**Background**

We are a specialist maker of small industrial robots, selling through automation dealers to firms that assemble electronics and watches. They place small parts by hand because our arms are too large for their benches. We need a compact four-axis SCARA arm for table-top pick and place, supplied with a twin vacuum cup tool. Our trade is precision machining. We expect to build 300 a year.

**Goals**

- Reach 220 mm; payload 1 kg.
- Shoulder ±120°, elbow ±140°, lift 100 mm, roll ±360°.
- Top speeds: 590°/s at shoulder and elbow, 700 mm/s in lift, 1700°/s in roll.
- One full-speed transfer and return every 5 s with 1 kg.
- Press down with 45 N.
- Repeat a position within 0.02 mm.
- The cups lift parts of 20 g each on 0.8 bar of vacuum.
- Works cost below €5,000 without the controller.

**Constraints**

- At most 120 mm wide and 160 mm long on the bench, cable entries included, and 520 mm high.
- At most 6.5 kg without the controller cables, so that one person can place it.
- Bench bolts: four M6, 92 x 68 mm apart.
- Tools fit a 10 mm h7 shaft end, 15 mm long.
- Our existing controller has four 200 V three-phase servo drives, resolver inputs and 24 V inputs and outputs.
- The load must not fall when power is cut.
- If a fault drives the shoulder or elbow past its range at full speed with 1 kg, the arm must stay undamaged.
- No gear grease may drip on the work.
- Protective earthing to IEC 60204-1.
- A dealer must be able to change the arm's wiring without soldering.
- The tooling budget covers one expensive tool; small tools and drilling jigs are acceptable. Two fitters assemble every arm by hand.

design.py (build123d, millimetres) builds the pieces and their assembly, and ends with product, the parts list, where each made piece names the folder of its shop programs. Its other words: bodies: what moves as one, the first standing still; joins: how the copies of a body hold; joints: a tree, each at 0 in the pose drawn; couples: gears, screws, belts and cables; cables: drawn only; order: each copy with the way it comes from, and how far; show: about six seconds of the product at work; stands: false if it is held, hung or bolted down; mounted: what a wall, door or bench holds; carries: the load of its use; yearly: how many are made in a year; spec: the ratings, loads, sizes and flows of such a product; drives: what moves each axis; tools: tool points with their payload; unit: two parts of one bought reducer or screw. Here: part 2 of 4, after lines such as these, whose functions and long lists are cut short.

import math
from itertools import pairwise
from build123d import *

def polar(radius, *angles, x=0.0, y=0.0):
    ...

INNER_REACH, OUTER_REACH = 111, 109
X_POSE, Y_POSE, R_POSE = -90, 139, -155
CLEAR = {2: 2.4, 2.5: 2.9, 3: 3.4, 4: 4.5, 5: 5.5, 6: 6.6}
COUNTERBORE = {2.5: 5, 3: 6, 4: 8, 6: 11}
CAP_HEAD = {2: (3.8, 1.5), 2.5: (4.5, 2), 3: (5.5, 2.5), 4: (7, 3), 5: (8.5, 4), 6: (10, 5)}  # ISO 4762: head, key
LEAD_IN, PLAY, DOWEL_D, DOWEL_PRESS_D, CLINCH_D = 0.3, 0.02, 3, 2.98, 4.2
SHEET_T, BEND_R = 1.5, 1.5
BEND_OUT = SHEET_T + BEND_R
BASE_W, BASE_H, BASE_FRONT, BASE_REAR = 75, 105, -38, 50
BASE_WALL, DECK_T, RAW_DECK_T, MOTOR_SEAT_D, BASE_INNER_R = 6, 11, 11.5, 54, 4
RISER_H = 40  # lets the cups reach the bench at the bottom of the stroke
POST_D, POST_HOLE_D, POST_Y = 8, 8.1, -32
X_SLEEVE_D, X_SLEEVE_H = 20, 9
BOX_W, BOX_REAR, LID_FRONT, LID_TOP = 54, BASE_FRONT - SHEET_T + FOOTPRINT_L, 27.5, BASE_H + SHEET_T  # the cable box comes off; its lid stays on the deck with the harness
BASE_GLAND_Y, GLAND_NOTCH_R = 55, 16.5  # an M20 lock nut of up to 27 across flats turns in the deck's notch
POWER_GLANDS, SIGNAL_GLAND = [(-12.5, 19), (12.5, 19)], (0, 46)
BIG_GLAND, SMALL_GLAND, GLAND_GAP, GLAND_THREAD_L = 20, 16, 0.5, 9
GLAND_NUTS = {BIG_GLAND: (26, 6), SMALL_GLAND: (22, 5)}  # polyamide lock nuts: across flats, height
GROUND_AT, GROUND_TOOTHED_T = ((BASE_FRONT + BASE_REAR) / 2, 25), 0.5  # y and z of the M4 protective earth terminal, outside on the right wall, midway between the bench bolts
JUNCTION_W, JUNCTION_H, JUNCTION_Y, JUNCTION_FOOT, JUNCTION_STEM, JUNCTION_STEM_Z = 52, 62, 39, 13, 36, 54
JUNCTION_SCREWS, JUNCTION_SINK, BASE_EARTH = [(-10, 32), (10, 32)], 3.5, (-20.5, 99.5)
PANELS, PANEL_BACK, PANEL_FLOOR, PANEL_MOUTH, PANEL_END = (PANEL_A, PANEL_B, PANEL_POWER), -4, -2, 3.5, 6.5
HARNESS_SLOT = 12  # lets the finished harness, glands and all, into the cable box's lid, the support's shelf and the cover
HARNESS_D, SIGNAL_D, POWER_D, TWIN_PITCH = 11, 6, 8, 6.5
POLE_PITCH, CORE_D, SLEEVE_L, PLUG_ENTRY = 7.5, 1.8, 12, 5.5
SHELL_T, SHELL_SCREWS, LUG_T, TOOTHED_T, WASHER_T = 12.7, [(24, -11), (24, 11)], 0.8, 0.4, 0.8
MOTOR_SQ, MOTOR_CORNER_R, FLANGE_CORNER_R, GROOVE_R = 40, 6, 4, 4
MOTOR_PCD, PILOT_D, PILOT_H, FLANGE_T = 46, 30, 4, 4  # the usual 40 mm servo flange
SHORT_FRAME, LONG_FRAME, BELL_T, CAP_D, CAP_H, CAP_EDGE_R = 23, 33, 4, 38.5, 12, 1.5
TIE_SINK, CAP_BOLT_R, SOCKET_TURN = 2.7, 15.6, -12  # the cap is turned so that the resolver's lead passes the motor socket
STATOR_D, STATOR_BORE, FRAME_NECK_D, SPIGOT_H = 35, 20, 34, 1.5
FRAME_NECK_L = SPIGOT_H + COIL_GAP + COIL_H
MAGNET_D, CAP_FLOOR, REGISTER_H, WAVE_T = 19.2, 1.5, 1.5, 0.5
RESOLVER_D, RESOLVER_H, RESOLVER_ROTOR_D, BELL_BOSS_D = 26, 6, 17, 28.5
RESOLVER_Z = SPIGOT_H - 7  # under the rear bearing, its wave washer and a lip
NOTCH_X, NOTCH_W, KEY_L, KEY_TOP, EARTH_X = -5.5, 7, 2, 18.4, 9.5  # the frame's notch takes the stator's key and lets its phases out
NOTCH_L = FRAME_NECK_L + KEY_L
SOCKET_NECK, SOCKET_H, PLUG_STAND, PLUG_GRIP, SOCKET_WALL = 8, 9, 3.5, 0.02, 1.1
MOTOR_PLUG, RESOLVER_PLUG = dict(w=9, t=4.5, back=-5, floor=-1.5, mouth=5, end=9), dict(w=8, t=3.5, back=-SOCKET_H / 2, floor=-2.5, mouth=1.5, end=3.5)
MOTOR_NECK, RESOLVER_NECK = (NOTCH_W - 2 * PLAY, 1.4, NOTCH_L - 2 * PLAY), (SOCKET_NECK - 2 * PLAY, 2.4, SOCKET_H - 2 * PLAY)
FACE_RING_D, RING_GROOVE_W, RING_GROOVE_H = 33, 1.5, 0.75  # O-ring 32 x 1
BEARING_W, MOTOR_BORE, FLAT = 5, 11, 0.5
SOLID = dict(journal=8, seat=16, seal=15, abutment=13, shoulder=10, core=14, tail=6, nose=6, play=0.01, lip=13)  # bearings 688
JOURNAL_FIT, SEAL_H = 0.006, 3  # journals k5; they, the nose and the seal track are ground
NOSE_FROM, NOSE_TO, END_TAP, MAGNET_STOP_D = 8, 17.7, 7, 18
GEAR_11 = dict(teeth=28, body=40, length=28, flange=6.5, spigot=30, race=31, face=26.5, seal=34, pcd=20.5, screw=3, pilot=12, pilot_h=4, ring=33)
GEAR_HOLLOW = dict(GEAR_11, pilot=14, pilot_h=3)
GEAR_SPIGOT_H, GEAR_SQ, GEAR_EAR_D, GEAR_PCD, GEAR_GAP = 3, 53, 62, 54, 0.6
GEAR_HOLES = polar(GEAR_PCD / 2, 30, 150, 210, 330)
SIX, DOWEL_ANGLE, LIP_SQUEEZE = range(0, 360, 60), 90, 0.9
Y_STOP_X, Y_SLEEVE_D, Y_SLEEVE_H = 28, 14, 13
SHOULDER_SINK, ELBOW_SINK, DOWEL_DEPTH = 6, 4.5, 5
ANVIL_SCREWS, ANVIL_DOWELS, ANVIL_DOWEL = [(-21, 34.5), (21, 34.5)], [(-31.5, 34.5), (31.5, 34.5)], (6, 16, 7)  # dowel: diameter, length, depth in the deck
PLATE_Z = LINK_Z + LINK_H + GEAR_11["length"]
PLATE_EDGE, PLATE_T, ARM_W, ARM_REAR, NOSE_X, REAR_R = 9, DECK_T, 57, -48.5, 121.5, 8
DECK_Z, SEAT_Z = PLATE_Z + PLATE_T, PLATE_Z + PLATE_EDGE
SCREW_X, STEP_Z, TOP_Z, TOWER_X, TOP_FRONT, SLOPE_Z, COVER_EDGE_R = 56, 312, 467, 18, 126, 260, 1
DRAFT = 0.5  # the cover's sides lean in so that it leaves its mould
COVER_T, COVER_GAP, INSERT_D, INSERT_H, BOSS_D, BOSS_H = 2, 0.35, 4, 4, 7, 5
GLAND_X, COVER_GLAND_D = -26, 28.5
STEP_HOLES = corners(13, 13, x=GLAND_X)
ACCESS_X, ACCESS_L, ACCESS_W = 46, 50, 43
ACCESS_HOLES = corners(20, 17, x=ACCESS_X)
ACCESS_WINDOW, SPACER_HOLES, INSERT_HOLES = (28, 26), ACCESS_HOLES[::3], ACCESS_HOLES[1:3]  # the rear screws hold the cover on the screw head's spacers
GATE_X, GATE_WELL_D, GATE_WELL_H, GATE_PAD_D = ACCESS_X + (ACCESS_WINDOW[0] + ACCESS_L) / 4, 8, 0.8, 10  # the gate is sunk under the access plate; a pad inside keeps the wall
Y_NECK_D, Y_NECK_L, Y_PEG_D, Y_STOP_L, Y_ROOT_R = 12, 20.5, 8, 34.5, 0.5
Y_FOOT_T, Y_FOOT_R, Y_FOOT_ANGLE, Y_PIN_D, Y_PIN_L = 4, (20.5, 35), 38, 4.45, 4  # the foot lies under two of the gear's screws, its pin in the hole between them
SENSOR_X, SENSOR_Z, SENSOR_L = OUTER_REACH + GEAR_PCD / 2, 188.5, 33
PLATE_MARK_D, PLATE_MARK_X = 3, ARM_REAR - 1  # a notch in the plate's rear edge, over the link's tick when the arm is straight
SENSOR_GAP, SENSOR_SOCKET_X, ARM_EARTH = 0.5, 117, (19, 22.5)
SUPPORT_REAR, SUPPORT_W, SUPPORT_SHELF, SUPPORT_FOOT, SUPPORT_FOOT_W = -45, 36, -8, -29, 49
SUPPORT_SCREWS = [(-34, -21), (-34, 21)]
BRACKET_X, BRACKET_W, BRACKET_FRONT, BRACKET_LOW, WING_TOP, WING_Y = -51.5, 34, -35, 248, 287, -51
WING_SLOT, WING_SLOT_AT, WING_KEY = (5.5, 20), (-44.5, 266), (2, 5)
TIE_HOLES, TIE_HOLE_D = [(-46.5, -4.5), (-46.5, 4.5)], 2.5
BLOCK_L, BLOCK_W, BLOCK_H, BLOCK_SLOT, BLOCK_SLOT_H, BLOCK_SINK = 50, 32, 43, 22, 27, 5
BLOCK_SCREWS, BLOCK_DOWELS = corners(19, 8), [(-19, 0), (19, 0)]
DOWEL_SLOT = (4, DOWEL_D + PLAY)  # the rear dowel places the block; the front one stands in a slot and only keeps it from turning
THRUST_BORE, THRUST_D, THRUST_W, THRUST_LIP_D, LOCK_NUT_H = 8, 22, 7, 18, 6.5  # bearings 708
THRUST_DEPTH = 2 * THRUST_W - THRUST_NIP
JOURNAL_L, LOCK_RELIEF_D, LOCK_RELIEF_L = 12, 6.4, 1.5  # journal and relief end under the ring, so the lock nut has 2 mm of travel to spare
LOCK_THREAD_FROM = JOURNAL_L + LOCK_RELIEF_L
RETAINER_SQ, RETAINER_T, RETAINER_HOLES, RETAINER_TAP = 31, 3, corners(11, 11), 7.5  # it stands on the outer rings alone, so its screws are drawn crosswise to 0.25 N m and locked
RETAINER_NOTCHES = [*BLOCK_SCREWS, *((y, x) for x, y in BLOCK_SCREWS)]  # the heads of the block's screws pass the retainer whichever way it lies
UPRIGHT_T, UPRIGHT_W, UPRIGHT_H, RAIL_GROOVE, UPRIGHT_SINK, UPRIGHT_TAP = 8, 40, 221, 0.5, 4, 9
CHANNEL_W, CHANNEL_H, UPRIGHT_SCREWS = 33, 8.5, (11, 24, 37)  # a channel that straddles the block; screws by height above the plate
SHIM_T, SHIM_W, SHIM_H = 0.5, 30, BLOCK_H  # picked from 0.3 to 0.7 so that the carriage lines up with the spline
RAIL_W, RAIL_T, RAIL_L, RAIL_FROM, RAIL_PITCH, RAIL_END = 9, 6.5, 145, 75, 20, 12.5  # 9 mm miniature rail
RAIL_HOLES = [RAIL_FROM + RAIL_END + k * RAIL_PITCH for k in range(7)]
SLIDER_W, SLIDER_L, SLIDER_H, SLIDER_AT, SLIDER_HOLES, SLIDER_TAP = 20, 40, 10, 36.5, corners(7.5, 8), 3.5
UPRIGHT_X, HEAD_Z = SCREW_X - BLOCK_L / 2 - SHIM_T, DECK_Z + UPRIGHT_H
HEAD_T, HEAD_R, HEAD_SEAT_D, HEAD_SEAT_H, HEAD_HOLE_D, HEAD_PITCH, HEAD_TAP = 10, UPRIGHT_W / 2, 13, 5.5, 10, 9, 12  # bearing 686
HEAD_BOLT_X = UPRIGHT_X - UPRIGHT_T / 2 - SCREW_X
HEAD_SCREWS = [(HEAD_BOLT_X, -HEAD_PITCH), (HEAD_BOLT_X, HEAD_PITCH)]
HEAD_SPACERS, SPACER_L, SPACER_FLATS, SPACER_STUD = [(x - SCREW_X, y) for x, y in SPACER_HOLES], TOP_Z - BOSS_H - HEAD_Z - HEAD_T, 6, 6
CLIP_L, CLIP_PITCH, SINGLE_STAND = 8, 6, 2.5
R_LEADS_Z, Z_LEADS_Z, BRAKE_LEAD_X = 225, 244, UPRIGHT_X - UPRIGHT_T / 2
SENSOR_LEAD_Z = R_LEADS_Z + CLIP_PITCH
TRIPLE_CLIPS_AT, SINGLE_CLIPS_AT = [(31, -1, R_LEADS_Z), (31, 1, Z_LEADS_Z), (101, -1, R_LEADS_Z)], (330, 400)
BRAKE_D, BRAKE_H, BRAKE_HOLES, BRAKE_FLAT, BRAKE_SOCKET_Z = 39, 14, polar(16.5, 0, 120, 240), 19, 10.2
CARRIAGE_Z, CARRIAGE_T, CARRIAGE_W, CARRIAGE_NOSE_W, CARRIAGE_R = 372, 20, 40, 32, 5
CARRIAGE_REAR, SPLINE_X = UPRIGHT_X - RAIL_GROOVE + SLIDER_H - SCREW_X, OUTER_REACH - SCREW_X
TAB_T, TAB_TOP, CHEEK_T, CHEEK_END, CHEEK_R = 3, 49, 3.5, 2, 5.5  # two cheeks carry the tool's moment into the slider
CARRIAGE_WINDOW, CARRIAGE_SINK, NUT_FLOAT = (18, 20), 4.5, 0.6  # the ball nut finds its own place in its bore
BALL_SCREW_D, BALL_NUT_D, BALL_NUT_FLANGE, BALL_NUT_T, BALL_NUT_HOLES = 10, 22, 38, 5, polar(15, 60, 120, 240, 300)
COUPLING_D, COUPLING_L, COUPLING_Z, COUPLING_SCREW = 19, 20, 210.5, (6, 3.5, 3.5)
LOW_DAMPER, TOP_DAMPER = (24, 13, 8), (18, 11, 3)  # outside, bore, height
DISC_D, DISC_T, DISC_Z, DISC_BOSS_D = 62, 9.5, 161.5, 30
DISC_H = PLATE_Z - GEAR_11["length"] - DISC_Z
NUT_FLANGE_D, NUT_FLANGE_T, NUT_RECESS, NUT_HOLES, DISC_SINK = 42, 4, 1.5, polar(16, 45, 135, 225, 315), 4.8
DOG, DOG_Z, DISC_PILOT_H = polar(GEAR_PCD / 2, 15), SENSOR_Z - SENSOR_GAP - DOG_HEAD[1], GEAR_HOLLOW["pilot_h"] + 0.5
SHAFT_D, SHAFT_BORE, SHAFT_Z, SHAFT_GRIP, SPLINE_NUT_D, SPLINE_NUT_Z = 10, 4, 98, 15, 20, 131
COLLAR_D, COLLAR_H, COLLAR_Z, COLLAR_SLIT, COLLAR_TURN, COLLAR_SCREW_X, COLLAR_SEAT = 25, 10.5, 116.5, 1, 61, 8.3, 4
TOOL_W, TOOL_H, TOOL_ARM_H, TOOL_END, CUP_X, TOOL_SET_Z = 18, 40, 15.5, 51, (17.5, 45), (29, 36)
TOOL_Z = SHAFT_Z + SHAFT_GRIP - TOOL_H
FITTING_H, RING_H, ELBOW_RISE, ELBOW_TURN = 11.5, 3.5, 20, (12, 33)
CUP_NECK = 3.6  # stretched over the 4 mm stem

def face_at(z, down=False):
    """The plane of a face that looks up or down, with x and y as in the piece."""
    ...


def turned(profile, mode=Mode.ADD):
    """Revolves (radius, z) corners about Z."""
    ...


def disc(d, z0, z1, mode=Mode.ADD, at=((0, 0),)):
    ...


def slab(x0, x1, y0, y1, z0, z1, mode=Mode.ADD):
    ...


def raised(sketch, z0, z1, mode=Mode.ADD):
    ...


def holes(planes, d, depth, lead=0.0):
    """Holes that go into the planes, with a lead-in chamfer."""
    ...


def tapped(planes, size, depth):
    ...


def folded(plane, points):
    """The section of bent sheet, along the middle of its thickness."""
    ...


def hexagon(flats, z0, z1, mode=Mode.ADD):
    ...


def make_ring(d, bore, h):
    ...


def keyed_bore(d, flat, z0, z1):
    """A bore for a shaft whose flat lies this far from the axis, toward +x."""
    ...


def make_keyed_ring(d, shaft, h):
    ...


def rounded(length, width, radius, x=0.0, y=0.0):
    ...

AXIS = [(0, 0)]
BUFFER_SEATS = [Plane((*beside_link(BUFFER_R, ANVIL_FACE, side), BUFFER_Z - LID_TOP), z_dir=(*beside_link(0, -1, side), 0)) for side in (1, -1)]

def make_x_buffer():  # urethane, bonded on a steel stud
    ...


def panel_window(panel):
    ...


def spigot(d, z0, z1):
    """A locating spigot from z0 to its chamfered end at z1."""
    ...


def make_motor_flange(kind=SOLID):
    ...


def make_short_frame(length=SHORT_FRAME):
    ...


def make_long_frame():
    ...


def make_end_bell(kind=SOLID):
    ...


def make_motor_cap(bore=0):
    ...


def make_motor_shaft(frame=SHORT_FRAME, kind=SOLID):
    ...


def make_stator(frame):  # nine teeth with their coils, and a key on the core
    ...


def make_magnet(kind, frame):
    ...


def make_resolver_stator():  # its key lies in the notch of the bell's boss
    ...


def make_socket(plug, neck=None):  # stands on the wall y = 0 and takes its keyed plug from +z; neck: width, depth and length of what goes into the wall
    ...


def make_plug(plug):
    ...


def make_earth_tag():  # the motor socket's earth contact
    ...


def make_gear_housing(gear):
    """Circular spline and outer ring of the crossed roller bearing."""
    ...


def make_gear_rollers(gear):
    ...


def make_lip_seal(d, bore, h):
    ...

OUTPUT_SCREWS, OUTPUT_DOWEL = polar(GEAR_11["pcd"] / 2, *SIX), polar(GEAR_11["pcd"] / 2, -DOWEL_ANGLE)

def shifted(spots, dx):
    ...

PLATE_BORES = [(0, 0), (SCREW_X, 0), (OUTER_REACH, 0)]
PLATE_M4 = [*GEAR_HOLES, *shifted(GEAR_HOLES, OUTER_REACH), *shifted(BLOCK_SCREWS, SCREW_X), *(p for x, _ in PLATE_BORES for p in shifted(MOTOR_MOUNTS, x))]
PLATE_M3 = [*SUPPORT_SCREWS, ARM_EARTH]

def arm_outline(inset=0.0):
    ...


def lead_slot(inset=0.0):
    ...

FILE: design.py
def make_arm_plate():
    top = face_at(PLATE_T)
    with BuildPart() as plate:
        raised(arm_outline(), 0, PLATE_EDGE)
        raised(arm_outline(COVER_T + COVER_GAP), PLATE_EDGE, PLATE_T)  # the lip locates the cover
        holes(top(PLATE_BORES), PILOT_D, PLATE_T, LEAD_IN)
        holes(face_at(0, down=True)(PLATE_BORES), PILOT_D, PLATE_T, LEAD_IN)
        holes(top(PLATE_M4 + [(SENSOR_X, 0)]), 4, PLATE_T)
        holes(top(PLATE_M3), 3, PLATE_T)
        holes(top(shifted(BLOCK_DOWELS, SCREW_X)), DOWEL_PRESS_D, DOWEL_DEPTH)
        raised(lead_slot(), 0, PLATE_T, Mode.SUBTRACT)
        holes(top([(PLATE_MARK_X, 0)]), PLATE_MARK_D, PLATE_T)
    return plate.part


def cover_side(inset):
    """The cover from the side: low step, tower, and the slope that cuts the round nose."""
    lean = math.tan(math.radians(DRAFT))
    slope = (NOSE_X + ARM_W / 2 - lean * (SLOPE_Z - SEAT_Z) - TOP_FRONT) / (TOP_Z - SLOPE_Z)
    front = lambda z: (TOP_FRONT + slope * (TOP_Z - z) - inset * math.hypot(1, slope), z)
    back = lambda z: (TOWER_X + lean * (z - STEP_Z) + inset, z)
    with BuildSketch(Plane.XZ) as side:
        Polygon((ARM_REAR - 1, SEAT_Z), front(SEAT_Z), front(TOP_Z - inset), back(TOP_Z - inset), back(STEP_Z - inset), (ARM_REAR - 1, STEP_Z - inset), align=None)
    return side.sketch


def cover_body(inset):
    with BuildPart() as body:
        extrude(Plane.XY.offset(SEAT_Z) * arm_outline(inset), TOP_Z - SEAT_Z + 1, taper=DRAFT)
        extrude(cover_side(inset), ARM_W, both=True, mode=Mode.INTERSECT)
        level = [e for e in body.edges() if e.bounding_box().size.Z < 0.01 and e.center().Z > SEAT_Z + 1]
        rising = [e for e in body.edges() if e.bounding_box().size.Z > 1 and abs(e.center().X - TOWER_X - inset) < 2]
        crease = [body.edges().filter_by(GeomType.ELLIPSE).sort_by(SortBy.LENGTH)[-1]] if inset else []  # the slope's crisp edge is rounded on the inside
        fillet(level + rising + crease, inset / 2 or COVER_EDGE_R)
    return body.part


def cover_moulding():
    outside, inside = cover_body(0), cover_body(COVER_T)
    with BuildPart() as cover:
        add(outside)
        add(inside, mode=Mode.SUBTRACT)
        disc(GATE_PAD_D, TOP_Z - COVER_T - GATE_WELL_H, TOP_Z - 1, at=[(GATE_X, 0)])
        holes(face_at(TOP_Z)([(GATE_X, 0)]), GATE_WELL_D, GATE_WELL_H)
        disc(BOSS_D, TOP_Z - BOSS_H, TOP_Z - 1, at=ACCESS_HOLES)  # bosses for the inserts and the spacers
        holes(face_at(TOP_Z)(INSERT_HOLES), INSERT_D, BOSS_H)
        holes(face_at(TOP_Z)(SPACER_HOLES), CLEAR[3], BOSS_H)
        raised(rounded(*ACCESS_WINDOW, 4, ACCESS_X), TOP_Z - COVER_T, TOP_Z, Mode.SUBTRACT)
        holes(face_at(STEP_Z)([(GLAND_X, 0)]), COVER_GLAND_D, COVER_T)
        holes(face_at(STEP_Z)(STEP_HOLES), CLEAR[3], COVER_T)
    return cover.part


def make_cover():
    moulding = cover_moulding()
    with BuildPart() as cover:
        add(moulding)
        slab(ARM_REAR, GLAND_X, -HARNESS_SLOT / 2, HARNESS_SLOT / 2, SEAT_Z, STEP_Z, Mode.SUBTRACT)  # milled behind the rear bracket: it lets the cover off the harness
    return cover.part


def access_outline():
    with BuildSketch() as outline:
        add(rounded(ACCESS_L, ACCESS_W, 2, ACCESS_X))
        with Locations(*ACCESS_HOLES):
            Circle(CLEAR[3] / 2, mode=Mode.SUBTRACT)
    return outline.sketch


def make_access_plate():
    with BuildPart() as plate:
        extrude(access_outline(), SHEET_T)
    return plate.part


SHELF_Z = STEP_Z - COVER_T


def make_harness_support():
    half = SHEET_T / 2
    with BuildPart() as support:
        extrude(folded(Plane.XZ, [(SUPPORT_FOOT, DECK_Z + half), (SUPPORT_REAR + half, DECK_Z + half), (SUPPORT_REAR + half, SHELF_Z - half), (SUPPORT_SHELF, SHELF_Z - half)]), SUPPORT_W / 2, both=True)
        slab(SUPPORT_REAR + 2 * BEND_OUT, SUPPORT_FOOT, -SUPPORT_FOOT_W / 2, SUPPORT_FOOT_W / 2, DECK_Z, DECK_Z + SHEET_T)
        holes(face_at(DECK_Z + SHEET_T)(SUPPORT_SCREWS), CLEAR[3], SHEET_T)
        holes(face_at(SHELF_Z)([(GLAND_X, 0)]), BIG_GLAND + GLAND_GAP, SHEET_T)
        slab(GLAND_X, SUPPORT_SHELF, -HARNESS_SLOT / 2, HARNESS_SLOT / 2, SHELF_Z - SHEET_T, SHELF_Z, Mode.SUBTRACT)
        holes(face_at(SHELF_Z)(STEP_HOLES), CLINCH_D, SHEET_T)
    return support.part


def bracket_wing():
    """The wing that holds the user's connector, in y and z."""
    with BuildSketch() as wing:
        with Locations((WING_Y, BRACKET_LOW)):
            Rectangle(BRACKET_W / 2 - WING_Y, WING_TOP - BRACKET_LOW, align=Align.MIN)
        fillet(wing.vertices().group_by(Axis.X)[0], 2)
        with Locations(WING_SLOT_AT):
            RectangleRounded(*WING_SLOT, 1, mode=Mode.SUBTRACT)
            with Locations((-WING_SLOT[0] / 2, 0)):
                Rectangle(*WING_KEY, mode=Mode.SUBTRACT)
    return wing.sketch


def make_rear_bracket():
    half, top = SHEET_T / 2, face_at(STEP_Z + SHEET_T)
    with BuildPart() as bracket:
        extrude(folded(Plane.XZ, [(BRACKET_X + half, WING_TOP), (BRACKET_X + half, STEP_Z + half), (BRACKET_FRONT, STEP_Z + half)]), BRACKET_W / 2, both=True)
        extrude(Plane.YZ.offset(BRACKET_X) * bracket_wing(), SHEET_T, dir=(1, 0, 0))
        holes(top([(GLAND_X, 0)]), COVER_GLAND_D, SHEET_T)
        holes(top([STEP_HOLES[0], STEP_HOLES[3]]), CLEAR[3], SHEET_T)
        holes(top(TIE_HOLES), TIE_HOLE_D, SHEET_T)
    return bracket.part


Y_STOP_HOLES, Y_PIN = GEAR_HOLES[::3], polar(GEAR_PCD / 2, 0)


def y_stop_foot():
    with BuildSketch() as foot:
        Circle(Y_FOOT_R[1])
        Circle(Y_FOOT_R[0], mode=Mode.SUBTRACT)
        Polygon((0, 0), *polar(2 * Y_FOOT_R[1], -Y_FOOT_ANGLE, Y_FOOT_ANGLE), align=None, mode=Mode.INTERSECT)
        fillet(foot.vertices(), 2)
    return foot.sketch


def make_y_stop():  # about the elbow's axis; z = 0 lies on the gear's ear, and the peg hangs toward the link
    with BuildPart() as stop:
        raised(y_stop_foot(), 0, Y_FOOT_T)
        for d, root, end in ((Y_NECK_D, Y_FOOT_T, Y_NECK_L), (Y_PEG_D, Y_NECK_L, Y_STOP_L)):
            disc(d, root, end, at=[(Y_STOP_X, 0)])
            fillet([e for e in stop.edges().filter_by(GeomType.CIRCLE) if abs(e.radius - d / 2) < PLAY and abs(e.arc_center.Z - root) < PLAY], Y_ROOT_R)
        disc(Y_PIN_D, -Y_PIN_L, 0, at=Y_PIN)
        chamfer([stop.edges().group_by(Axis.Z)[end][0] for end in (0, -1)], LEAD_IN)
        holes(face_at(Y_FOOT_T)(Y_STOP_HOLES), CLEAR[4], Y_FOOT_T)
    return stop.part


def make_x_stop_sleeve():
    return make_ring(X_SLEEVE_D, POST_D, X_SLEEVE_H)


def make_y_stop_sleeve():
    return make_ring(Y_SLEEVE_D, Y_PEG_D, Y_SLEEVE_H)


def make_lower_damper():
    return make_ring(*LOW_DAMPER)


def make_upper_damper():
    return make_ring(*TOP_DAMPER)


# ================================================================ Z drive: the origin is on the ball screw's axis
def thrust_seat(top, at):
    """Seat for a pair of angular contact bearings, with the threads for their retainer."""
    holes(face_at(top)([(at, 0)]), THRUST_LIP_D, top)
    holes(face_at(top)([(at, 0)]), THRUST_D, THRUST_DEPTH, LEAD_IN)
    tapped(face_at(top)(shifted(RETAINER_HOLES, at)), 3, RETAINER_TAP)


def dowel_slot():
    with BuildSketch() as slot:
        with Locations(BLOCK_DOWELS[1]):
            SlotOverall(*DOWEL_SLOT)
    return slot.sketch


def make_bearing_block():
    rear = lambda heights: [Plane((-BLOCK_L / 2, 0, z), z_dir=(-1, 0, 0)) for z in heights]
    with BuildPart() as block:
        slab(-BLOCK_L / 2, BLOCK_L / 2, -BLOCK_W / 2, BLOCK_W / 2, 0, BLOCK_H)
        slab(-BLOCK_SLOT / 2, BLOCK_SLOT / 2, -BLOCK_W, BLOCK_W, 0, BLOCK_SLOT_H, Mode.SUBTRACT)
        thrust_seat(BLOCK_H, 0)
        holes(face_at(BLOCK_H)(BLOCK_SCREWS), CLEAR[4], BLOCK_H)
        holes(face_at(BLOCK_H)(BLOCK_SCREWS), COUNTERBORE[4], BLOCK_SINK)
        holes(face_at(0, down=True)(BLOCK_DOWELS[:1]), DOWEL_D, DOWEL_DEPTH + 1)
        raised(dowel_slot(), 0, DOWEL_DEPTH, Mode.SUBTRACT)
        tapped(rear(UPRIGHT_SCREWS), 4, UPRIGHT_TAP)
    return block.part


def retainer_outline():
    with BuildSketch() as outline:
        RectangleRounded(RETAINER_SQ, RETAINER_SQ, 3)
        Circle(THRUST_LIP_D / 2, mode=Mode.SUBTRACT)
        with Locations(*RETAINER_HOLES):
            Circle(CLEAR[3] / 2, mode=Mode.SUBTRACT)
        with Locations(*RETAINER_NOTCHES):
            Circle(COUNTERBORE[4] / 2, mode=Mode.SUBTRACT)
    return outline.sketch


def make_bearing_retainer():
    with BuildPart() as retainer:
        extrude(retainer_outline(), RETAINER_T)
    return retainer.part


def shim_outline():
    with BuildSketch() as outline:
        add(rounded(SHIM_H, SHIM_W, 1, SHIM_H / 2))
        with Locations(*[(h, 0) for h in UPRIGHT_SCREWS]):
            Circle(CLEAR[5] / 2, mode=Mode.SUBTRACT)
    return outline.sketch


def make_upright_shim():  # lies as the upright does
    with BuildPart() as shim:
        extrude(shim_outline(), SHIM_T)
    return shim.part


def make_upright():  # lies along x, rail side up
    line = lambda heights: [(h, 0) for h in heights]
    front, back = face_at(0), face_at(-UPRIGHT_T, down=True)
    end = lambda ys: [Plane((UPRIGHT_H, y, -UPRIGHT_T / 2), z_dir=(1, 0, 0)) for y in ys]
    with BuildPart() as upright:
        slab(0, UPRIGHT_H, -UPRIGHT_W / 2, UPRIGHT_W / 2, -UPRIGHT_T, CHANNEL_H)
        slab(0, UPRIGHT_H, -CHANNEL_W / 2, CHANNEL_W / 2, 0, CHANNEL_H, Mode.SUBTRACT)
        raised(rail_groove(), -RAIL_GROOVE, 0, Mode.SUBTRACT)
        holes(front(line(RAIL_HOLES)), 3, UPRIGHT_T)
        holes(front(line(UPRIGHT_SCREWS)), CLEAR[4], UPRIGHT_T)
        holes(back(line(UPRIGHT_SCREWS)), COUNTERBORE[4], UPRIGHT_SINK)
        tapped(end((-HEAD_PITCH, HEAD_PITCH)), 4, HEAD_TAP)
    return upright.part


def rail_groove():
    return rounded(RAIL_L + 10, RAIL_W + 0.05, 3.5, RAIL_FROM + RAIL_L / 2)


def head_outline():
    with BuildSketch() as outline:
        with Locations((HEAD_BOLT_X - UPRIGHT_T / 2, 0)):
            Rectangle(UPRIGHT_T / 2 - HEAD_BOLT_X, UPRIGHT_W, align=(Align.MIN, Align.CENTER))
        Circle(HEAD_R)
    return outline.sketch


def make_screw_head():
    under = face_at(0, down=True)
    with BuildPart() as head:
        raised(head_outline(), 0, HEAD_T)
        holes(under(AXIS), HEAD_HOLE_D, HEAD_T)
        holes(under(AXIS), HEAD_SEAT_D, HEAD_SEAT_H, LEAD_IN)
        holes(under(HEAD_SCREWS), CLEAR[4], HEAD_T)
        holes(under(HEAD_SPACERS), 3, HEAD_T)
        holes(under(BRAKE_HOLES), 2.5, HEAD_T)
    return head.part

def carriage_outline():
    front = SPLINE_X + CARRIAGE_NOSE_W / 2
    side = [(CARRIAGE_REAR, CARRIAGE_W / 2), (BALL_NUT_D / 2 + 2, CARRIAGE_W / 2), (SPLINE_X - CARRIAGE_NOSE_W / 2, CARRIAGE_NOSE_W / 2), (front, CARRIAGE_NOSE_W / 2)]
    with BuildSketch() as outline:
        Polygon(*[(x, -y) for x, y in side], *side[::-1], align=None)
        fillet(outline.vertices().group_by(Axis.X)[-1], CARRIAGE_R)
    return outline.sketch


def carriage_window():
    return rounded(*CARRIAGE_WINDOW, 5.5, SPLINE_X / 2)


def cheek_pocket():
    """The room between the cheeks, which is open toward the spline."""
    width = CARRIAGE_W - 2 * CHEEK_T
    return rounded(width, width, CHEEK_R, CARRIAGE_REAR + TAB_T + width / 2)


def make_carriage():
    top = face_at(CARRIAGE_T)
    with BuildPart() as carriage:
        raised(carriage_outline(), 0, CARRIAGE_T)
        slab(CARRIAGE_REAR, CHEEK_END, -CARRIAGE_W / 2, CARRIAGE_W / 2, CARRIAGE_T, TAB_TOP)
        raised(cheek_pocket(), CARRIAGE_T, TAB_TOP, Mode.SUBTRACT)
        raised(carriage_window(), 0, CARRIAGE_T, Mode.SUBTRACT)
        holes(face_at(0, down=True)(AXIS), BALL_NUT_D + NUT_FLOAT, CARRIAGE_T, LEAD_IN)
        holes(top(BALL_NUT_HOLES), CLEAR[3], CARRIAGE_T)
        holes(top(BALL_NUT_HOLES), COUNTERBORE[3], CARRIAGE_SINK)
        thrust_seat(CARRIAGE_T, SPLINE_X)
        holes([Plane((CARRIAGE_REAR, y, SLIDER_AT + z), z_dir=(-1, 0, 0)) for y, z in SLIDER_HOLES], CLEAR[3], TAB_T)
    return carriage.part


def make_rail():  # lies as the upright does
    spots = face_at(RAIL_T)([(h, 0) for h in RAIL_HOLES])
    with BuildPart() as rail:
        slab(RAIL_FROM, RAIL_FROM + RAIL_L, -RAIL_W / 2, RAIL_W / 2, 0, RAIL_T)
        for side in (-1, 1):
            slab(RAIL_FROM, RAIL_FROM + RAIL_L, side * (RAIL_W / 2 - 0.8), side * RAIL_W, 3.6, 5.2, Mode.SUBTRACT)
        holes(spots, 3.5, RAIL_T)
        holes(spots, 6, 3.5)
    return rail.part


def make_slider():
    with BuildPart() as slider:
        slab(-SLIDER_L / 2, SLIDER_L / 2, -SLIDER_W / 2, SLIDER_W / 2, 2, SLIDER_H)
        slab(-SLIDER_L, SLIDER_L, -RAIL_W / 2 - 0.04, RAIL_W / 2 + 0.04, 0, RAIL_T + 0.1, Mode.SUBTRACT)
        for side in (-1, 1):
            slab(-SLIDER_L / 2, SLIDER_L / 2, side * (RAIL_W / 2 - 0.75), side * (RAIL_W / 2 + 1), 3.64, 5.16)
        holes(face_at(SLIDER_H)([(z, y) for y, z in SLIDER_HOLES]), 3, SLIDER_TAP)
    return slider.part


THRUST_Z = DECK_Z + BLOCK_H - THRUST_DEPTH
SCREW_FOOT, SCREW_SHOULDER, SCREW_TOP = COUPLING_Z + COUPLING_L - 8, THRUST_Z + 2 * THRUST_W, HEAD_Z + HEAD_T + BRAKE_H - 1


def lock_relief(shoulder, way):
    """The relief between a bearing journal that starts at this shoulder and its lock nut's thread."""
    near, far = shoulder + way * JOURNAL_L, shoulder + way * LOCK_THREAD_FROM
    turned([(LOCK_RELIEF_D / 2, near), (THRUST_BORE, near), (THRUST_BORE, far), (LOCK_RELIEF_D / 2, far)], Mode.SUBTRACT)


def make_ball_screw():  # with its ends machined to order
    shoulder, r = SCREW_SHOULDER, BALL_SCREW_D / 2
    with BuildPart() as screw:
        turned([(0, SCREW_FOOT), (2.7, SCREW_FOOT), (3, SCREW_FOOT + LEAD_IN), (3, THRUST_Z - 8), (4, THRUST_Z - 8), (4, shoulder), (5.75, shoulder), (5.75, shoulder + 3), (r, shoulder + 3),
                (r, HEAD_Z - 4), (4, HEAD_Z - 4), (4, HEAD_Z), (3, HEAD_Z), (3, SCREW_TOP - LEAD_IN), (2.7, SCREW_TOP), (0, SCREW_TOP)])
        lock_relief(shoulder, -1)
        slab(3 - FLAT, 4, -4, 4, HEAD_Z + HEAD_T, SCREW_TOP, Mode.SUBTRACT)
    return screw.part


def make_ball_nut():
    with BuildPart() as nut:
        with BuildSketch():
            Circle(BALL_NUT_FLANGE / 2)
            Rectangle(BALL_NUT_D + 2, BALL_NUT_FLANGE, mode=Mode.INTERSECT)
        extrude(amount=-BALL_NUT_T)
        spigot(BALL_NUT_D, 0, 25)
        disc(BALL_SCREW_D + 0.08, -BALL_NUT_T, 25, Mode.SUBTRACT)
        holes(face_at(0)(BALL_NUT_HOLES), 3, BALL_NUT_T)
    return nut.part


def make_coupling():  # two slit clamp hubs on a disc pack
    x, z, seat = COUPLING_SCREW
    with BuildPart() as coupling:
        disc(COUPLING_D, 0, COUPLING_L)
        turned([(6, 8), (COUPLING_D, 8), (COUPLING_D, 12), (6, 12)], Mode.SUBTRACT)
        disc(COUPLING_D - 1, 9.6, 10.4)
        disc(SOLID["nose"], 0, COUPLING_L, Mode.SUBTRACT)
        for low, height in ((0, z), (COUPLING_L - 8, COUPLING_L - z)):
            slab(0, COUPLING_D, -0.4, 0.4, low, low + 8, Mode.SUBTRACT)
            across = lambda y, way: [Plane((x, y, height), z_dir=(0, way, 0))]
            holes(across(-seat, 1), 4.8, COUPLING_D)
            holes(across(0, 1), CLEAR[2.5], seat)
            holes(across(0, -1), 2.5, COUPLING_D)
    return coupling.part


def make_brake():  # plate, spacers, sprung armature and coil
    with BuildPart() as brake:
        disc(BRAKE_D, 0, BRAKE_H)
        turned([(0, 0), (6, 0), (6, 2), (BRAKE_D, 2), (BRAKE_D, 4.3), (6, 4.3), (6, BRAKE_H), (0, BRAKE_H)], Mode.SUBTRACT)
        disc(4.6, 2, 4.3, at=BRAKE_HOLES)
        turned([(BRAKE_D / 2 - 1, 6), (BRAKE_D, 6), (BRAKE_D, 6.4), (BRAKE_D / 2 - 1, 6.4)], Mode.SUBTRACT)
        slab(-BRAKE_D, -BRAKE_FLAT, -BRAKE_D, BRAKE_D, 6.4, BRAKE_H, Mode.SUBTRACT)
        holes(face_at(BRAKE_H)(BRAKE_HOLES), CLEAR[2.5], BRAKE_H)
    return brake.part


def make_brake_disc():  # drawn released
    with BuildPart() as rotor:
        disc(27.5, 2.15, 4.15)
        disc(11, 2.15, BRAKE_H - 2)
        keyed_bore(6, 3 - FLAT, 0, BRAKE_H)
    return rotor.part


# ================================================================ roll axis and tool
def make_roll_disc():
    top, under = face_at(DISC_H), face_at(0, down=True)
    with BuildPart() as roll:
        turned([(0, 0), (DISC_D / 2 - LEAD_IN, 0), (DISC_D / 2, LEAD_IN), (DISC_D / 2, DISC_T - LEAD_IN), (DISC_D / 2 - LEAD_IN, DISC_T), (DISC_BOSS_D / 2, DISC_T), (DISC_BOSS_D / 2, DISC_H), (0, DISC_H)])
        holes(top(AXIS), MOTOR_BORE, DISC_H)
        holes(top(AXIS), GEAR_HOLLOW["pilot"], DISC_PILOT_H, LEAD_IN)
        holes(under(AXIS), NUT_FLANGE_D, NUT_RECESS, LEAD_IN)
        holes(under(OUTPUT_SCREWS), CLEAR[3], DISC_H)
        holes(under(OUTPUT_SCREWS), COUNTERBORE[3], DISC_SINK)
        holes(top(OUTPUT_DOWEL), DOWEL_D, DOWEL_DEPTH - 1)
        holes(top(NUT_HOLES), 3, DISC_H)
        holes(top(DOG), 4, DISC_H)
    return roll.part


SPLINE_GROOVES = polar(SHAFT_D / 2 + 0.3, 0, 180)
SPLINE_SHOULDER = CARRIAGE_Z + CARRIAGE_T - THRUST_DEPTH
SPLINE_LOCK_Z = SPLINE_SHOULDER + 2 * THRUST_W
SHAFT_TOP = SPLINE_LOCK_Z + LOCK_NUT_H + 1.5


def make_spline_shaft():
    r = SHAFT_D / 2 - PLAY / 4  # 10 h7
    with BuildPart() as shaft:
        turned([(0, SHAFT_Z), (r - 0.5, SHAFT_Z), (r, SHAFT_Z + 0.5), (r, SPLINE_SHOULDER), (4, SPLINE_SHOULDER), (4, SHAFT_TOP - 0.5), (3.5, SHAFT_TOP), (0, SHAFT_TOP)])
        lock_relief(SPLINE_SHOULDER, 1)
        disc(SHAFT_BORE, SHAFT_Z, SHAFT_TOP, Mode.SUBTRACT)
        disc(2.2, COLLAR_Z + COLLAR_H, SPLINE_SHOULDER, Mode.SUBTRACT, SPLINE_GROOVES)
        slab(-r, r, FLAT - SHAFT_D / 2, -SHAFT_D, SHAFT_Z, SHAFT_Z + SHAFT_GRIP, Mode.SUBTRACT)
    return shaft.part


NUT_TOP = DISC_Z + NUT_RECESS


def make_spline_nut():
    with BuildPart() as nut:
        spigot(NUT_FLANGE_D, NUT_TOP - NUT_FLANGE_T, NUT_TOP)
        spigot(SPLINE_NUT_D, NUT_TOP, SPLINE_NUT_Z)
        disc(SHAFT_D + 0.06, SPLINE_NUT_Z, NUT_TOP, Mode.SUBTRACT)
        disc(2.14, SPLINE_NUT_Z + 2, NUT_TOP - 2, at=SPLINE_GROOVES)  # the rows of balls
        holes(face_at(NUT_TOP)(NUT_HOLES), CLEAR[3], NUT_FLANGE_T)
    return nut.part


def collar_profile():
    r = COLLAR_D / 2
    return [(r - LEAD_IN, COLLAR_H), (r, COLLAR_H - LEAD_IN), (r, LEAD_IN), (r - LEAD_IN, 0)]


def make_stop_collar():
    across = lambda y, way: [Plane((COLLAR_SCREW_X, y, COLLAR_H / 2), z_dir=(0, way, 0))]
    with BuildPart() as collar:
        turned([(0, COLLAR_H), *collar_profile(), (0, 0)])
        holes(face_at(COLLAR_H)(AXIS), SHAFT_D, COLLAR_H, LEAD_IN)
        slab(0, COLLAR_D, -COLLAR_SLIT / 2, COLLAR_SLIT / 2, 0, COLLAR_H, Mode.SUBTRACT)
        holes(across(-COLLAR_SEAT, 1), COUNTERBORE[3], COLLAR_D)
        slab(COLLAR_SCREW_X, COLLAR_D, -COLLAR_D, -COLLAR_SEAT, (COLLAR_H - COUNTERBORE[3]) / 2, (COLLAR_H + COUNTERBORE[3]) / 2, Mode.SUBTRACT)
        holes(across(0, 1), CLEAR[3], COLLAR_D)
        holes(across(0, -1), 3, COLLAR_D)
    return collar.part


def make_tool_bracket():
    half = TOOL_W / 2
    with BuildPart() as bracket:
        slab(-half, half, -half, half, 0, TOOL_H)
        slab(half, TOOL_END, -half, half, 0, TOOL_ARM_H)
        holes(face_at(TOOL_H)(AXIS), SHAFT_D, SHAFT_GRIP, LEAD_IN)
        holes(face_at(TOOL_H)(AXIS), SHAFT_BORE, TOOL_H)
        holes(face_at(TOOL_ARM_H)([(x, 0) for x in CUP_X]), 5, TOOL_ARM_H)
        holes([Plane((0, -half, z), z_dir=(0, -1, 0)) for z in TOOL_SET_Z], 4, half)
    return bracket.part


def make_air_fitting():
    with BuildPart() as fitting:
        disc(5, -4, 0)
        hexagon(7, 0, 5.5)
        disc(6.8, 5.5, FITTING_H)
        disc(2.5, -4, FITTING_H, Mode.SUBTRACT)
        disc(4, 4, FITTING_H, Mode.SUBTRACT)
    return fitting.part


def make_air_reducer():
    with BuildPart() as reducer:
        turned([(2, 0), (4.2, 0), (4.5, 0.3), (4.5, 12), (3, 12), (3, 7), (1.25, 7), (1.25, 5), (2, 5)])
    return reducer.part


def make_air_elbow():
    rise, out = ELBOW_RISE, Plane((0, 0, ELBOW_RISE), z_dir=(0, -1, 0))
    with BuildPart() as elbow:
        turned([(0, -5), (3, -5), (3, 0), (4.6, 0), (5, 0.5), (5, 9), (3.8, 12), (3.8, rise), (0, rise)])
        with Locations((0, 0, rise)):
            Sphere(3.85)
        with BuildSketch(Plane.XY.offset(rise)) as leg:
            Polygon((0, 0), (3.75, 0), (3.75, 6), (5, 9), (5, 19), (3.6, 19), (3.6, 20), (4.7, 20), (4.7, 21.5), (0, 21.5), align=None)
        revolve(leg.sketch, Axis((0, 0, rise), (0, 1, 0)))
        disc(3, -5, rise + 1, Mode.SUBTRACT)
        holes([out], 2.8, 22)
        holes([Plane((0, 21.5, rise), z_dir=(0, 1, 0))], 6, 12)
    return elbow.part


def make_cup_stem(d, h, length):
    with BuildPart() as stem:
        disc(5, 0, 4)
        disc(d, -h, 0)
        disc(4, -length, -h)
        disc(1.5, -length, 4, Mode.SUBTRACT)
    return stem.part


def make_large_cup():
    with BuildPart() as cup:
        turned([(CUP_NECK / 2, 0), (4, 0), (5.5, -2), (5.5, -3.5), (4.2, -5.5), (5.6, -9), (5.6, -10), (5, -10), (3.2, -5.5), (4.5, -3), (CUP_NECK / 2, -3)])
    return cup.part


def make_small_cup():
    with BuildPart() as cup:
        turned([(CUP_NECK / 2, 0), (2.9, 0), (2.9, -5), (2.4, -5), (1, -3), (CUP_NECK / 2, -3)])
    return cup.part


# ================================================================ cable fittings
def make_gland(size, bore, spots=AXIS):
    k = size / BIG_GLAND
    with BuildPart() as gland:
        disc(size, -GLAND_THREAD_L, 0)
        disc(27.5 * k, 0, 4.5)
        hexagon(23.5 * k, 4.5, 9)
        disc(22 * k, 9, 13)
        hexagon(22 * k, 15, 22)
        turned([(0, 13), (12.4 * k, 13), (12.4 * k, 15), (10.9 * k, 15), (10.9 * k, 22), (10.4 * k, 24.5), (8.6 * k, 27), (7.5 * k, 27), (7.5 * k, 29), (0, 29)])
        disc(bore, -GLAND_THREAD_L, 29, Mode.SUBTRACT, spots)
    return gland.part


def make_gland_nut(size):
    flats, h = GLAND_NUTS[size]
    with BuildPart() as nut:
        hexagon(flats, -h, 0)
        disc(size, -h, 0, Mode.SUBTRACT)
    return nut.part


def make_panel_socket(panel):  # snaps into its window from the side of its leads
    w, t, key = panel["w"] / 2, panel["t"] / 2, panel["key"]
    side, top = (v / 2 - 0.05 for v in panel_window(panel))
    with BuildPart() as socket:
        slab(-side, side, -top, top, 0, PANEL_MOUTH)
        slab(-side - 1.5, side + 1.5, -top - 1, top + 1, PANEL_BACK, 0)
        with BuildSketch(Plane.XZ):
            Polygon((-side - 0.5, SHEET_T + 0.05), (side + 0.5, SHEET_T + 0.05), (side, PANEL_MOUTH), (-side, PANEL_MOUTH), align=None)
        extrude(amount=2, both=True)
        slab(-w, w, -t, t, PANEL_FLOOR, PANEL_MOUTH, Mode.SUBTRACT)
        slab(key - 1, key + 1, 0, t + 0.5, PANEL_FLOOR, PANEL_MOUTH, Mode.SUBTRACT)
    return socket.part


def make_panel_plug(panel):
    w, t, key = panel["w"] / 2, panel["t"] / 2, panel["key"]
    with BuildPart() as plug:
        slab(-w - PLUG_GRIP, w + PLUG_GRIP, -t - PLUG_GRIP, t + PLUG_GRIP, PANEL_FLOOR, PANEL_MOUTH)
        slab(key - 1, key + 1, 0, t + 0.5, PANEL_FLOOR, PANEL_MOUTH)
        slab(-w - 0.5, w + 0.5, -t - 1.5, t + 1.5, PANEL_MOUTH, PANEL_END)
    return plug.part


def make_shell_plug():
    """20-pole plug in a screened shell, its cable entry at the origin."""
    side = [(0, 6), (4, 6), (4, 13), (9, 13), (11, 10), (16, 10), (18, 16.5), (39, 16.5)]
    with BuildPart() as plug:
        with BuildSketch():
            Polygon(*[(x, -y) for x, y in side], *side[::-1], align=None)
        extrude(amount=SHELL_T)
        chamfer(plug.edges().group_by(Axis.Z)[-1], 0.8)
        slab(39, 44, -10, 10, 3, 9.7)
        slab(40, 44, -9, 9, 4, 8.7, Mode.SUBTRACT)
        for y in (-13.5, 13.5):
            slab(39, 46, y - 0.8, y + 0.8, 4.5, 8.2)
        slab(0, 18, -4.5, 4.5, SHELL_T - 1, SHELL_T + 1.2)  # the hump over the cable clamp
        holes(face_at(SHELL_T)(SHELL_SCREWS), 4, 1.5)
        disc(3.4, SHELL_T - 1.5, SHELL_T - 0.2, at=SHELL_SCREWS)
        for x, y in SHELL_SCREWS:
            slab(x - 1.1, x + 1.1, y - 0.25, y + 0.25, SHELL_T - 0.8, SHELL_T, Mode.SUBTRACT)
            slab(x - 0.25, x + 0.25, y - 1.1, y + 1.1, SHELL_T - 0.8, SHELL_T, Mode.SUBTRACT)
    return plug.part


def make_power_plug():
    """Eight-pole motor plug, its cable entry at the origin."""
    with BuildPart() as plug:
        slab(0, 15, -15, 15, 0, 10)
        with Locations((19, 0, 5)), GridLocations(0, POLE_PITCH, 1, 4):
            Box(8, 6.2, 8)
        with Locations((7.5, 0, 0), (7.5, 0, 10)), GridLocations(0, POLE_PITCH, 1, 3):
            Box(15, 1.3, 2, mode=Mode.SUBTRACT)  # grooved between the poles
        slab(3, 19, -2.5, 2.5, 9, 12)
    return plug.part


def make_brake_cable_plug():
    """Grey hooded plug, its cable entry at the origin."""
    side = [(0, 4.5), (5, 4.5), (8, 10), (36, 10)]
    with BuildPart() as plug:
        with BuildSketch():
            Polygon(*[(x, -y) for x, y in side], *side[::-1], align=None)
        extrude(amount=11)
        chamfer(plug.edges().group_by(Axis.Z)[-1], 0.8)
        slab(36, 40, -7, 7, 2.5, 8.5)
        slab(37, 40, -6, 6, 3.5, 7.5, Mode.SUBTRACT)
    return plug.part


def make_wire_clip(ways, stand, d):  # leads run along x and snap in from +z
    with BuildPart() as clip:
        slab(-CLIP_L / 2, CLIP_L / 2, -ways * CLIP_PITCH / 2, ways * CLIP_PITCH / 2, 0, stand + 1.5)
        with BuildSketch(Plane.YZ), Locations((0, stand)), GridLocations(CLIP_PITCH, 0, ways, 1):
            Circle(d / 2)
            Rectangle(0.65 * d, 2, align=(Align.CENTER, Align.MIN))
        extrude(amount=CLIP_L, both=True, mode=Mode.SUBTRACT)
    return clip.part


def make_lead_grommet():
    with BuildPart() as grommet:
        raised(lead_slot(), 0, PLATE_T)
        raised(lead_slot(1), 0, PLATE_T, Mode.SUBTRACT)
    return grommet.part


def make_ring_terminal():
    with BuildPart() as lug:
        disc(5.5, 0, LUG_T)
        slab(0, 5, -1.5, 1.5, 0, LUG_T)
        slab(4.5, 9, -1.5, 1.5, 0, 3)
        disc(3.2, 0, LUG_T, Mode.SUBTRACT)
    return lug.part


def make_ground_lug():  # the installer crimps his 2 mm2 earth wire into it
    with BuildPart() as lug:
        disc(8.5, 0, LUG_T)
        slab(0, 7, -2, 2, 0, LUG_T)
        slab(6.5, 13, -2, 2, 0, 4)
        disc(4.3, 0, LUG_T, Mode.SUBTRACT)
        holes([Plane((13, 0, 2), z_dir=(1, 0, 0))], 2.3, 6.5)
    return lug.part


# ================================================================ standard parts
def make_cap_screw(size, length):
    head, key = CAP_HEAD[size]
    with BuildPart() as screw:
        turned([(0, size), (head / 2 - 0.1 * size, size), (head / 2, 0.9 * size), (head / 2, 0), (size / 2, 0), (size / 2, 0.12 * size - length), (0.38 * size, -length), (0, -length)])
        hexagon(key, 0.45 * size, size, Mode.SUBTRACT)
    return screw.part


def make_pan_screw(length):
    with BuildPart() as screw:
        turned([(0, 2.4), (1.6, 2.4), (2.4, 1.9), (2.8, 1.1), (2.8, 0), (1.5, 0), (1.5, 0.36 - length), (1.14, -length), (0, -length)])
        slab(-1.5, 1.5, -0.35, 0.35, 1, 2.4, Mode.SUBTRACT)
        slab(-0.35, 0.35, -1.5, 1.5, 1, 2.4, Mode.SUBTRACT)
    return screw.part


def make_button_screw(length):
    with BuildPart() as screw:
        turned([(0, 1.65), (1.15, 1.65), (2.6, 0.66), (2.85, 0.25), (2.85, 0), (1.5, 0), (1.5, 0.36 - length), (1.14, -length), (0, -length)])
        hexagon(2, 0.6, 1.65, Mode.SUBTRACT)
    return screw.part


def make_hex_bolt(size, length, flats, h):
    with BuildPart() as bolt:
        add(make_nut(size, flats, h))
        turned([(0, h), (size / 2, h), (size / 2, 0.12 * size - length), (0.38 * size, -length), (0, -length)])
    return bolt.part


def make_cover_spacer():
    with BuildPart() as spacer:
        hexagon(SPACER_FLATS, 0, SPACER_L)
        disc(3, -SPACER_STUD, 0)
        tapped(face_at(SPACER_L)(AXIS), 3, END_TAP)
    return spacer.part


def make_set_screw(size, length):
    with BuildPart() as screw:
        turned([(0, 0), (size / 2, 0), (size / 2, 0.12 * size - length), (0.38 * size, -length), (0, -length)])
        hexagon(size / 2, -1.5, 0, Mode.SUBTRACT)
    return screw.part


def make_nut(size, flats, h):
    with BuildPart() as nut:
        hexagon(flats, 0, h)
        turned([(size / 2, 0), (flats / 2, 0), (0.58 * flats, 0.06 * flats), (0.58 * flats, h - 0.06 * flats), (flats / 2, h), (size / 2, h)], Mode.INTERSECT)
    return nut.part


def make_dowel(d, length):
    with BuildPart() as pin:
        turned([(0, 0), (0.4 * d, 0), (d / 2, 0.1 * d), (d / 2, length - 0.1 * d), (0.4 * d, length), (0, length)])
    return pin.part


def make_inner_ring(bore, d, width):
    race = bore / 2 + 0.16 * (d - bore)
    with BuildPart() as ring:
        turned([(bore / 2, 0), (race, 0), (race, width), (bore / 2, width)])
        with Locations((0, 0, width / 2)):
            Torus(race + 0.6, 1.02, mode=Mode.SUBTRACT)
    return ring.part


def make_outer_ring(bore, d, width):
    """The outer ring with its balls and shields."""
    race, land = bore / 2 + 0.16 * (d - bore), d / 2 - 0.16 * (d - bore)
    with BuildPart() as ring:
        turned([(race + 0.05, 0.3), (land, 0.3), (land, 0), (d / 2, 0), (d / 2, width), (land, width), (land, width - 0.3), (race + 0.05, width - 0.3)])
        with Locations((0, 0, width / 2)):
            Torus(race + 0.6, 1)
    return ring.part


def make_o_ring(middle):
    with BuildPart() as ring:
        Torus(middle / 2, 0.5)
    return ring.part


def make_clinch_nut():
    with BuildPart() as nut:
        turned([(1.5, -0.9), (CLINCH_D / 2, -0.9), (CLINCH_D / 2, 0), (3.15, 0), (3.15, 1.5), (1.5, 1.5)])
    return nut.part


def make_lock_nut():
    with BuildPart() as nut:
        hexagon(14, 1, LOCK_NUT_H)
        disc(12, 0, 1)
        disc(THRUST_BORE, 0, LOCK_NUT_H, Mode.SUBTRACT)
    return nut.part


def make_insert():
    with BuildPart() as insert:
        turned([(1.5, 0), (INSERT_D / 2, 0), (INSERT_D / 2, -INSERT_H), (1.5, -INSERT_H)])
    return insert.part


def make_origin_sensor():
    with BuildPart() as sensor:
        turned([(0, 0), (1.7, 0), (2, 0.3), (2, SENSOR_L), (0, SENSOR_L)])
    return sensor.part


# ================================================================ where things stand
def up(z, x=0.0, y=0.0):
    return Pos(x, y, z)


def at(place, spots, z, turn=Rot()):
    return [place * Pos(x, y, z) * turn for x, y in spots]


FLIP, TO_FRONT, TO_REAR = Rot(180, 0, 0), Rot(90, 0, 0), Rot(-90, 0, 0)
BENCH, WORLD = Location(), up(RISER_H)  # the arm's heights count from the base's underside, which lies on the riser
LINK = WORLD * Rot(0, 0, X_POSE - 90)
ARM = LINK * Pos(INNER_REACH, 0, 0) * Rot(0, 0, Y_POSE)
SCREW = ARM * Pos(SCREW_X, 0, 0)
NOSE = ARM * Pos(OUTER_REACH, 0, 0)
TOOL = NOSE * Rot(0, 0, R_POSE)
UPRIGHT = ARM * Location(Plane((UPRIGHT_X, 0, DECK_Z), x_dir=(0, 0, 1), z_dir=(1, 0, 0)))
X_GEAR, Y_GEAR, R_GEAR = WORLD * up(BASE_H), ARM * up(PLATE_Z) * FLIP, NOSE * up(PLATE_Z) * FLIP
X_MOTOR = WORLD * up(BASE_H - DECK_T) * Rot(0, 0, 180)
Y_MOTOR = ARM * up(DECK_Z) * Rot(0, 0, -90) * FLIP
Z_MOTOR = SCREW * up(PLATE_Z)
R_MOTOR = NOSE * up(DECK_Z) * Rot(0, 0, 90) * FLIP
MOTORS, FRAMES = (X_MOTOR, Y_MOTOR, Z_MOTOR, R_MOTOR), (LONG_FRAME, SHORT_FRAME, SHORT_FRAME, LONG_FRAME)
BELLS = [motor * up(-FLANGE_T - frame) for motor, frame in zip(MOTORS, FRAMES)]
CAPS = [bell * up(-BELL_T) * Rot(0, 0, SOCKET_TURN) for bell in BELLS]
PLUG_TURNS = [Rot(0, turn, 0) for turn in (180, 180, 0, 0)]  # X and Y are plugged from the tail, Z and R from the nose
SOCKETS = [bell * Pos(NOTCH_X, MOTOR_SQ / 2, NOTCH_L / 2) * turn for bell, turn in zip(BELLS, PLUG_TURNS)]
RESOLVER_SOCKETS = [cap * Pos(0, MOTOR_SQ / 2, -SOCKET_H / 2) * turn for cap, turn in zip(CAPS, PLUG_TURNS)]
MOTOR_EARTHS = [bell * Pos(EARTH_X, MOTOR_SQ / 2, NOTCH_L / 2) * TO_REAR for bell in BELLS]
BRAKE_SOCKET = SCREW * Location(Plane((-BRAKE_FLAT, 0, HEAD_Z + HEAD_T + BRAKE_SOCKET_Z), x_dir=(0, 0, -1), z_dir=(0, 1, 0)))
SENSOR_SOCKET = ARM * Location(Plane((SENSOR_SOCKET_X, -MOTOR_SQ / 2, SENSOR_LEAD_Z), x_dir=(0, 0, -1), z_dir=(-1, 0, 0)))
Y_STOP = Y_GEAR * up(GEAR_11["flange"])
WAVES = [motor * up(DECK_T) for motor in MOTORS]
STATORS = [motor * up(-FLANGE_T - FRAME_NECK_L) for motor in MOTORS]
MAGNETS = [bell * up(FRAME_NECK_L) for bell in BELLS]
FRONT_BEARINGS = [motor * up(-BEARING_W) for motor in MOTORS]
REAR_BEARINGS = [bell * up(SPIGOT_H - BEARING_W) for bell in BELLS]
RESOLVERS = [bell * up(RESOLVER_Z) for bell in BELLS]
THRUSTS = [SCREW * up(THRUST_Z), SCREW * up(THRUST_Z + THRUST_W), NOSE * up(SPLINE_SHOULDER), NOSE * up(SPLINE_SHOULDER + THRUST_W)]
RETAINERS = [SCREW * up(THRUST_Z + 2 * THRUST_W), NOSE * up(SPLINE_LOCK_Z)]
COLLAR = TOOL * up(COLLAR_Z) * Rot(0, 0, COLLAR_TURN)
FITTINGS = [TOOL * up(TOOL_Z + TOOL_ARM_H, x) for x in CUP_X]
REAR_GLANDS = [WORLD * Pos(x, BOX_REAR, z) * TO_REAR for x, z in [*POWER_GLANDS, SIGNAL_GLAND]]
BIG_GLANDS = [ARM * up(SHELF_Z, GLAND_X), WORLD * up(LID_TOP, 0, BASE_GLAND_Y), REAR_GLANDS[2]]
BUFFERS = [WORLD * up(LID_TOP) * Location(seat) for seat in BUFFER_SEATS]
GROUND = WORLD * Location(Plane((BASE_W / 2, *GROUND_AT), x_dir=(0, 1, 0), z_dir=(1, 0, 0)))
JUNCTIONS = [WORLD * Pos(x, JUNCTION_Y, z) * TO_REAR for x, z in (panel["at"] for panel in PANELS)]
EARTHS = [WORLD * Pos(BASE_EARTH[0], BASE_REAR, BASE_EARTH[1]) * TO_REAR * Rot(0, 0, 90), ARM * up(DECK_Z, *ARM_EARTH) * Rot(0, 0, 180)]
SHELL_PLUGS = [Pos(x, y, 16) * Rot(0, 0, -70) * Rot(45, 0, 0) * up(-SHELL_T / 2) for x, y in ((453, -22), (480, -38))]
POWER_PLUGS = [Pos(413, 14, 17.5) * Rot(0, 0, -55) * Rot(0, 10, 0) * Rot(-50, 0, 0) * up(-5), Pos(401, -10, 0) * Rot(0, 0, -100)]
BRAKE_CABLE_PLUG = Pos(433, 53, 0) * Rot(0, 0, -45)
TUBE_Z = FITTING_H + RING_H + 3.5
ELBOWS = [p * up(TUBE_Z + 14.5) * Rot(0, 0, turn) for p, turn in zip(FITTINGS, ELBOW_TURN)]
TRIPLE_CLIPS = [ARM * Pos(x, side * UPRIGHT_W / 2, z) * Rot(-90 * side, 0, 0) for x, side, z in TRIPLE_CLIPS_AT]
SINGLE_CLIPS = [ARM * Pos(BRAKE_LEAD_X, UPRIGHT_W / 2, z) * TO_REAR * Rot(0, 0, 90) for z in SINGLE_CLIPS_AT]

if __name__ == "__main__":
    flange, bell, cap, short_frame, long_frame, shaft = make_motor_flange(), make_end_bell(), make_motor_cap(), make_short_frame(), make_long_frame(), make_motor_shaft()
    short_stator, long_stator, short_magnet = make_stator(SHORT_FRAME), make_stator(LONG_FRAME), make_magnet(SOLID, SHORT_FRAME)
    inner_688, outer_688, inner_6802, outer_6802 = make_inner_ring(8, 16, BEARING_W), make_outer_ring(8, 16, BEARING_W), make_inner_ring(15, 24, BEARING_W), make_outer_ring(15, 24, BEARING_W)
    inner_708, outer_708 = make_inner_ring(THRUST_BORE, THRUST_D, THRUST_W), make_outer_ring(THRUST_BORE, THRUST_D, THRUST_W)
    wave_washer, shaft_seal = make_ring(15.8, 13, WAVE_T), make_lip_seal(SOLID["seal"], SOLID["journal"], SEAL_H)
    resolver_stator, resolver_rotor = make_resolver_stator(), make_keyed_ring(RESOLVER_ROTOR_D, SOLID["tail"], RESOLVER_H)
    socket, plug, earth_tag, o_ring, retainer = make_socket(MOTOR_PLUG, MOTOR_NECK), make_plug(MOTOR_PLUG), make_earth_tag(), make_o_ring(FACE_RING_D), make_bearing_retainer()
    resolver_socket, resolver_plug, rotor_screw, cover_spacer = make_socket(RESOLVER_PLUG, RESOLVER_NECK), make_plug(RESOLVER_PLUG), make_button_screw(6), make_cover_spacer()
    gear_housing, gear_rollers, gear_seal = make_gear_housing(GEAR_11), make_gear_rollers(GEAR_11), make_lip_seal(GEAR_11["seal"], GEAR_11["face"] - LIP_SQUEEZE, 3)
    m3 = {length: make_cap_screw(3, length) for length in (6, 8, 10, 20, 25)}
    m4 = {length: make_cap_screw(4, length) for length in (8, 12, 16, 20, 30, 45)}
    m6, x_buffer, buffer_dowel = make_cap_screw(6, 30), make_x_buffer(), make_dowel(*ANVIL_DOWEL[:2])
    short_tie, long_tie, cap_screw = make_cap_screw(2.5, 28), make_cap_screw(2.5, 40), make_cap_screw(2, 16)
    m5, brake_screw, coupling_screw, set_screw = make_cap_screw(5, 18), make_cap_screw(2.5, 20), make_cap_screw(2.5, 8), make_set_screw(4, 4)
    pan_6, pan_8, pan_12, dowel, washer = make_pan_screw(6), make_pan_screw(8), make_pan_screw(12), make_dowel(DOWEL_D, 8), make_ring(9, 3.2, WASHER_T)
    lock_nut, insert, lug, toothed = make_lock_nut(), make_insert(), make_ring_terminal(), make_ring(6, 3.2, TOOTHED_T)
    big_gland, big_nut, small_gland, small_nut = make_gland(BIG_GLAND, HARNESS_D), make_gland_nut(BIG_GLAND), make_gland(SMALL_GLAND, POWER_D), make_gland_nut(SMALL_GLAND)
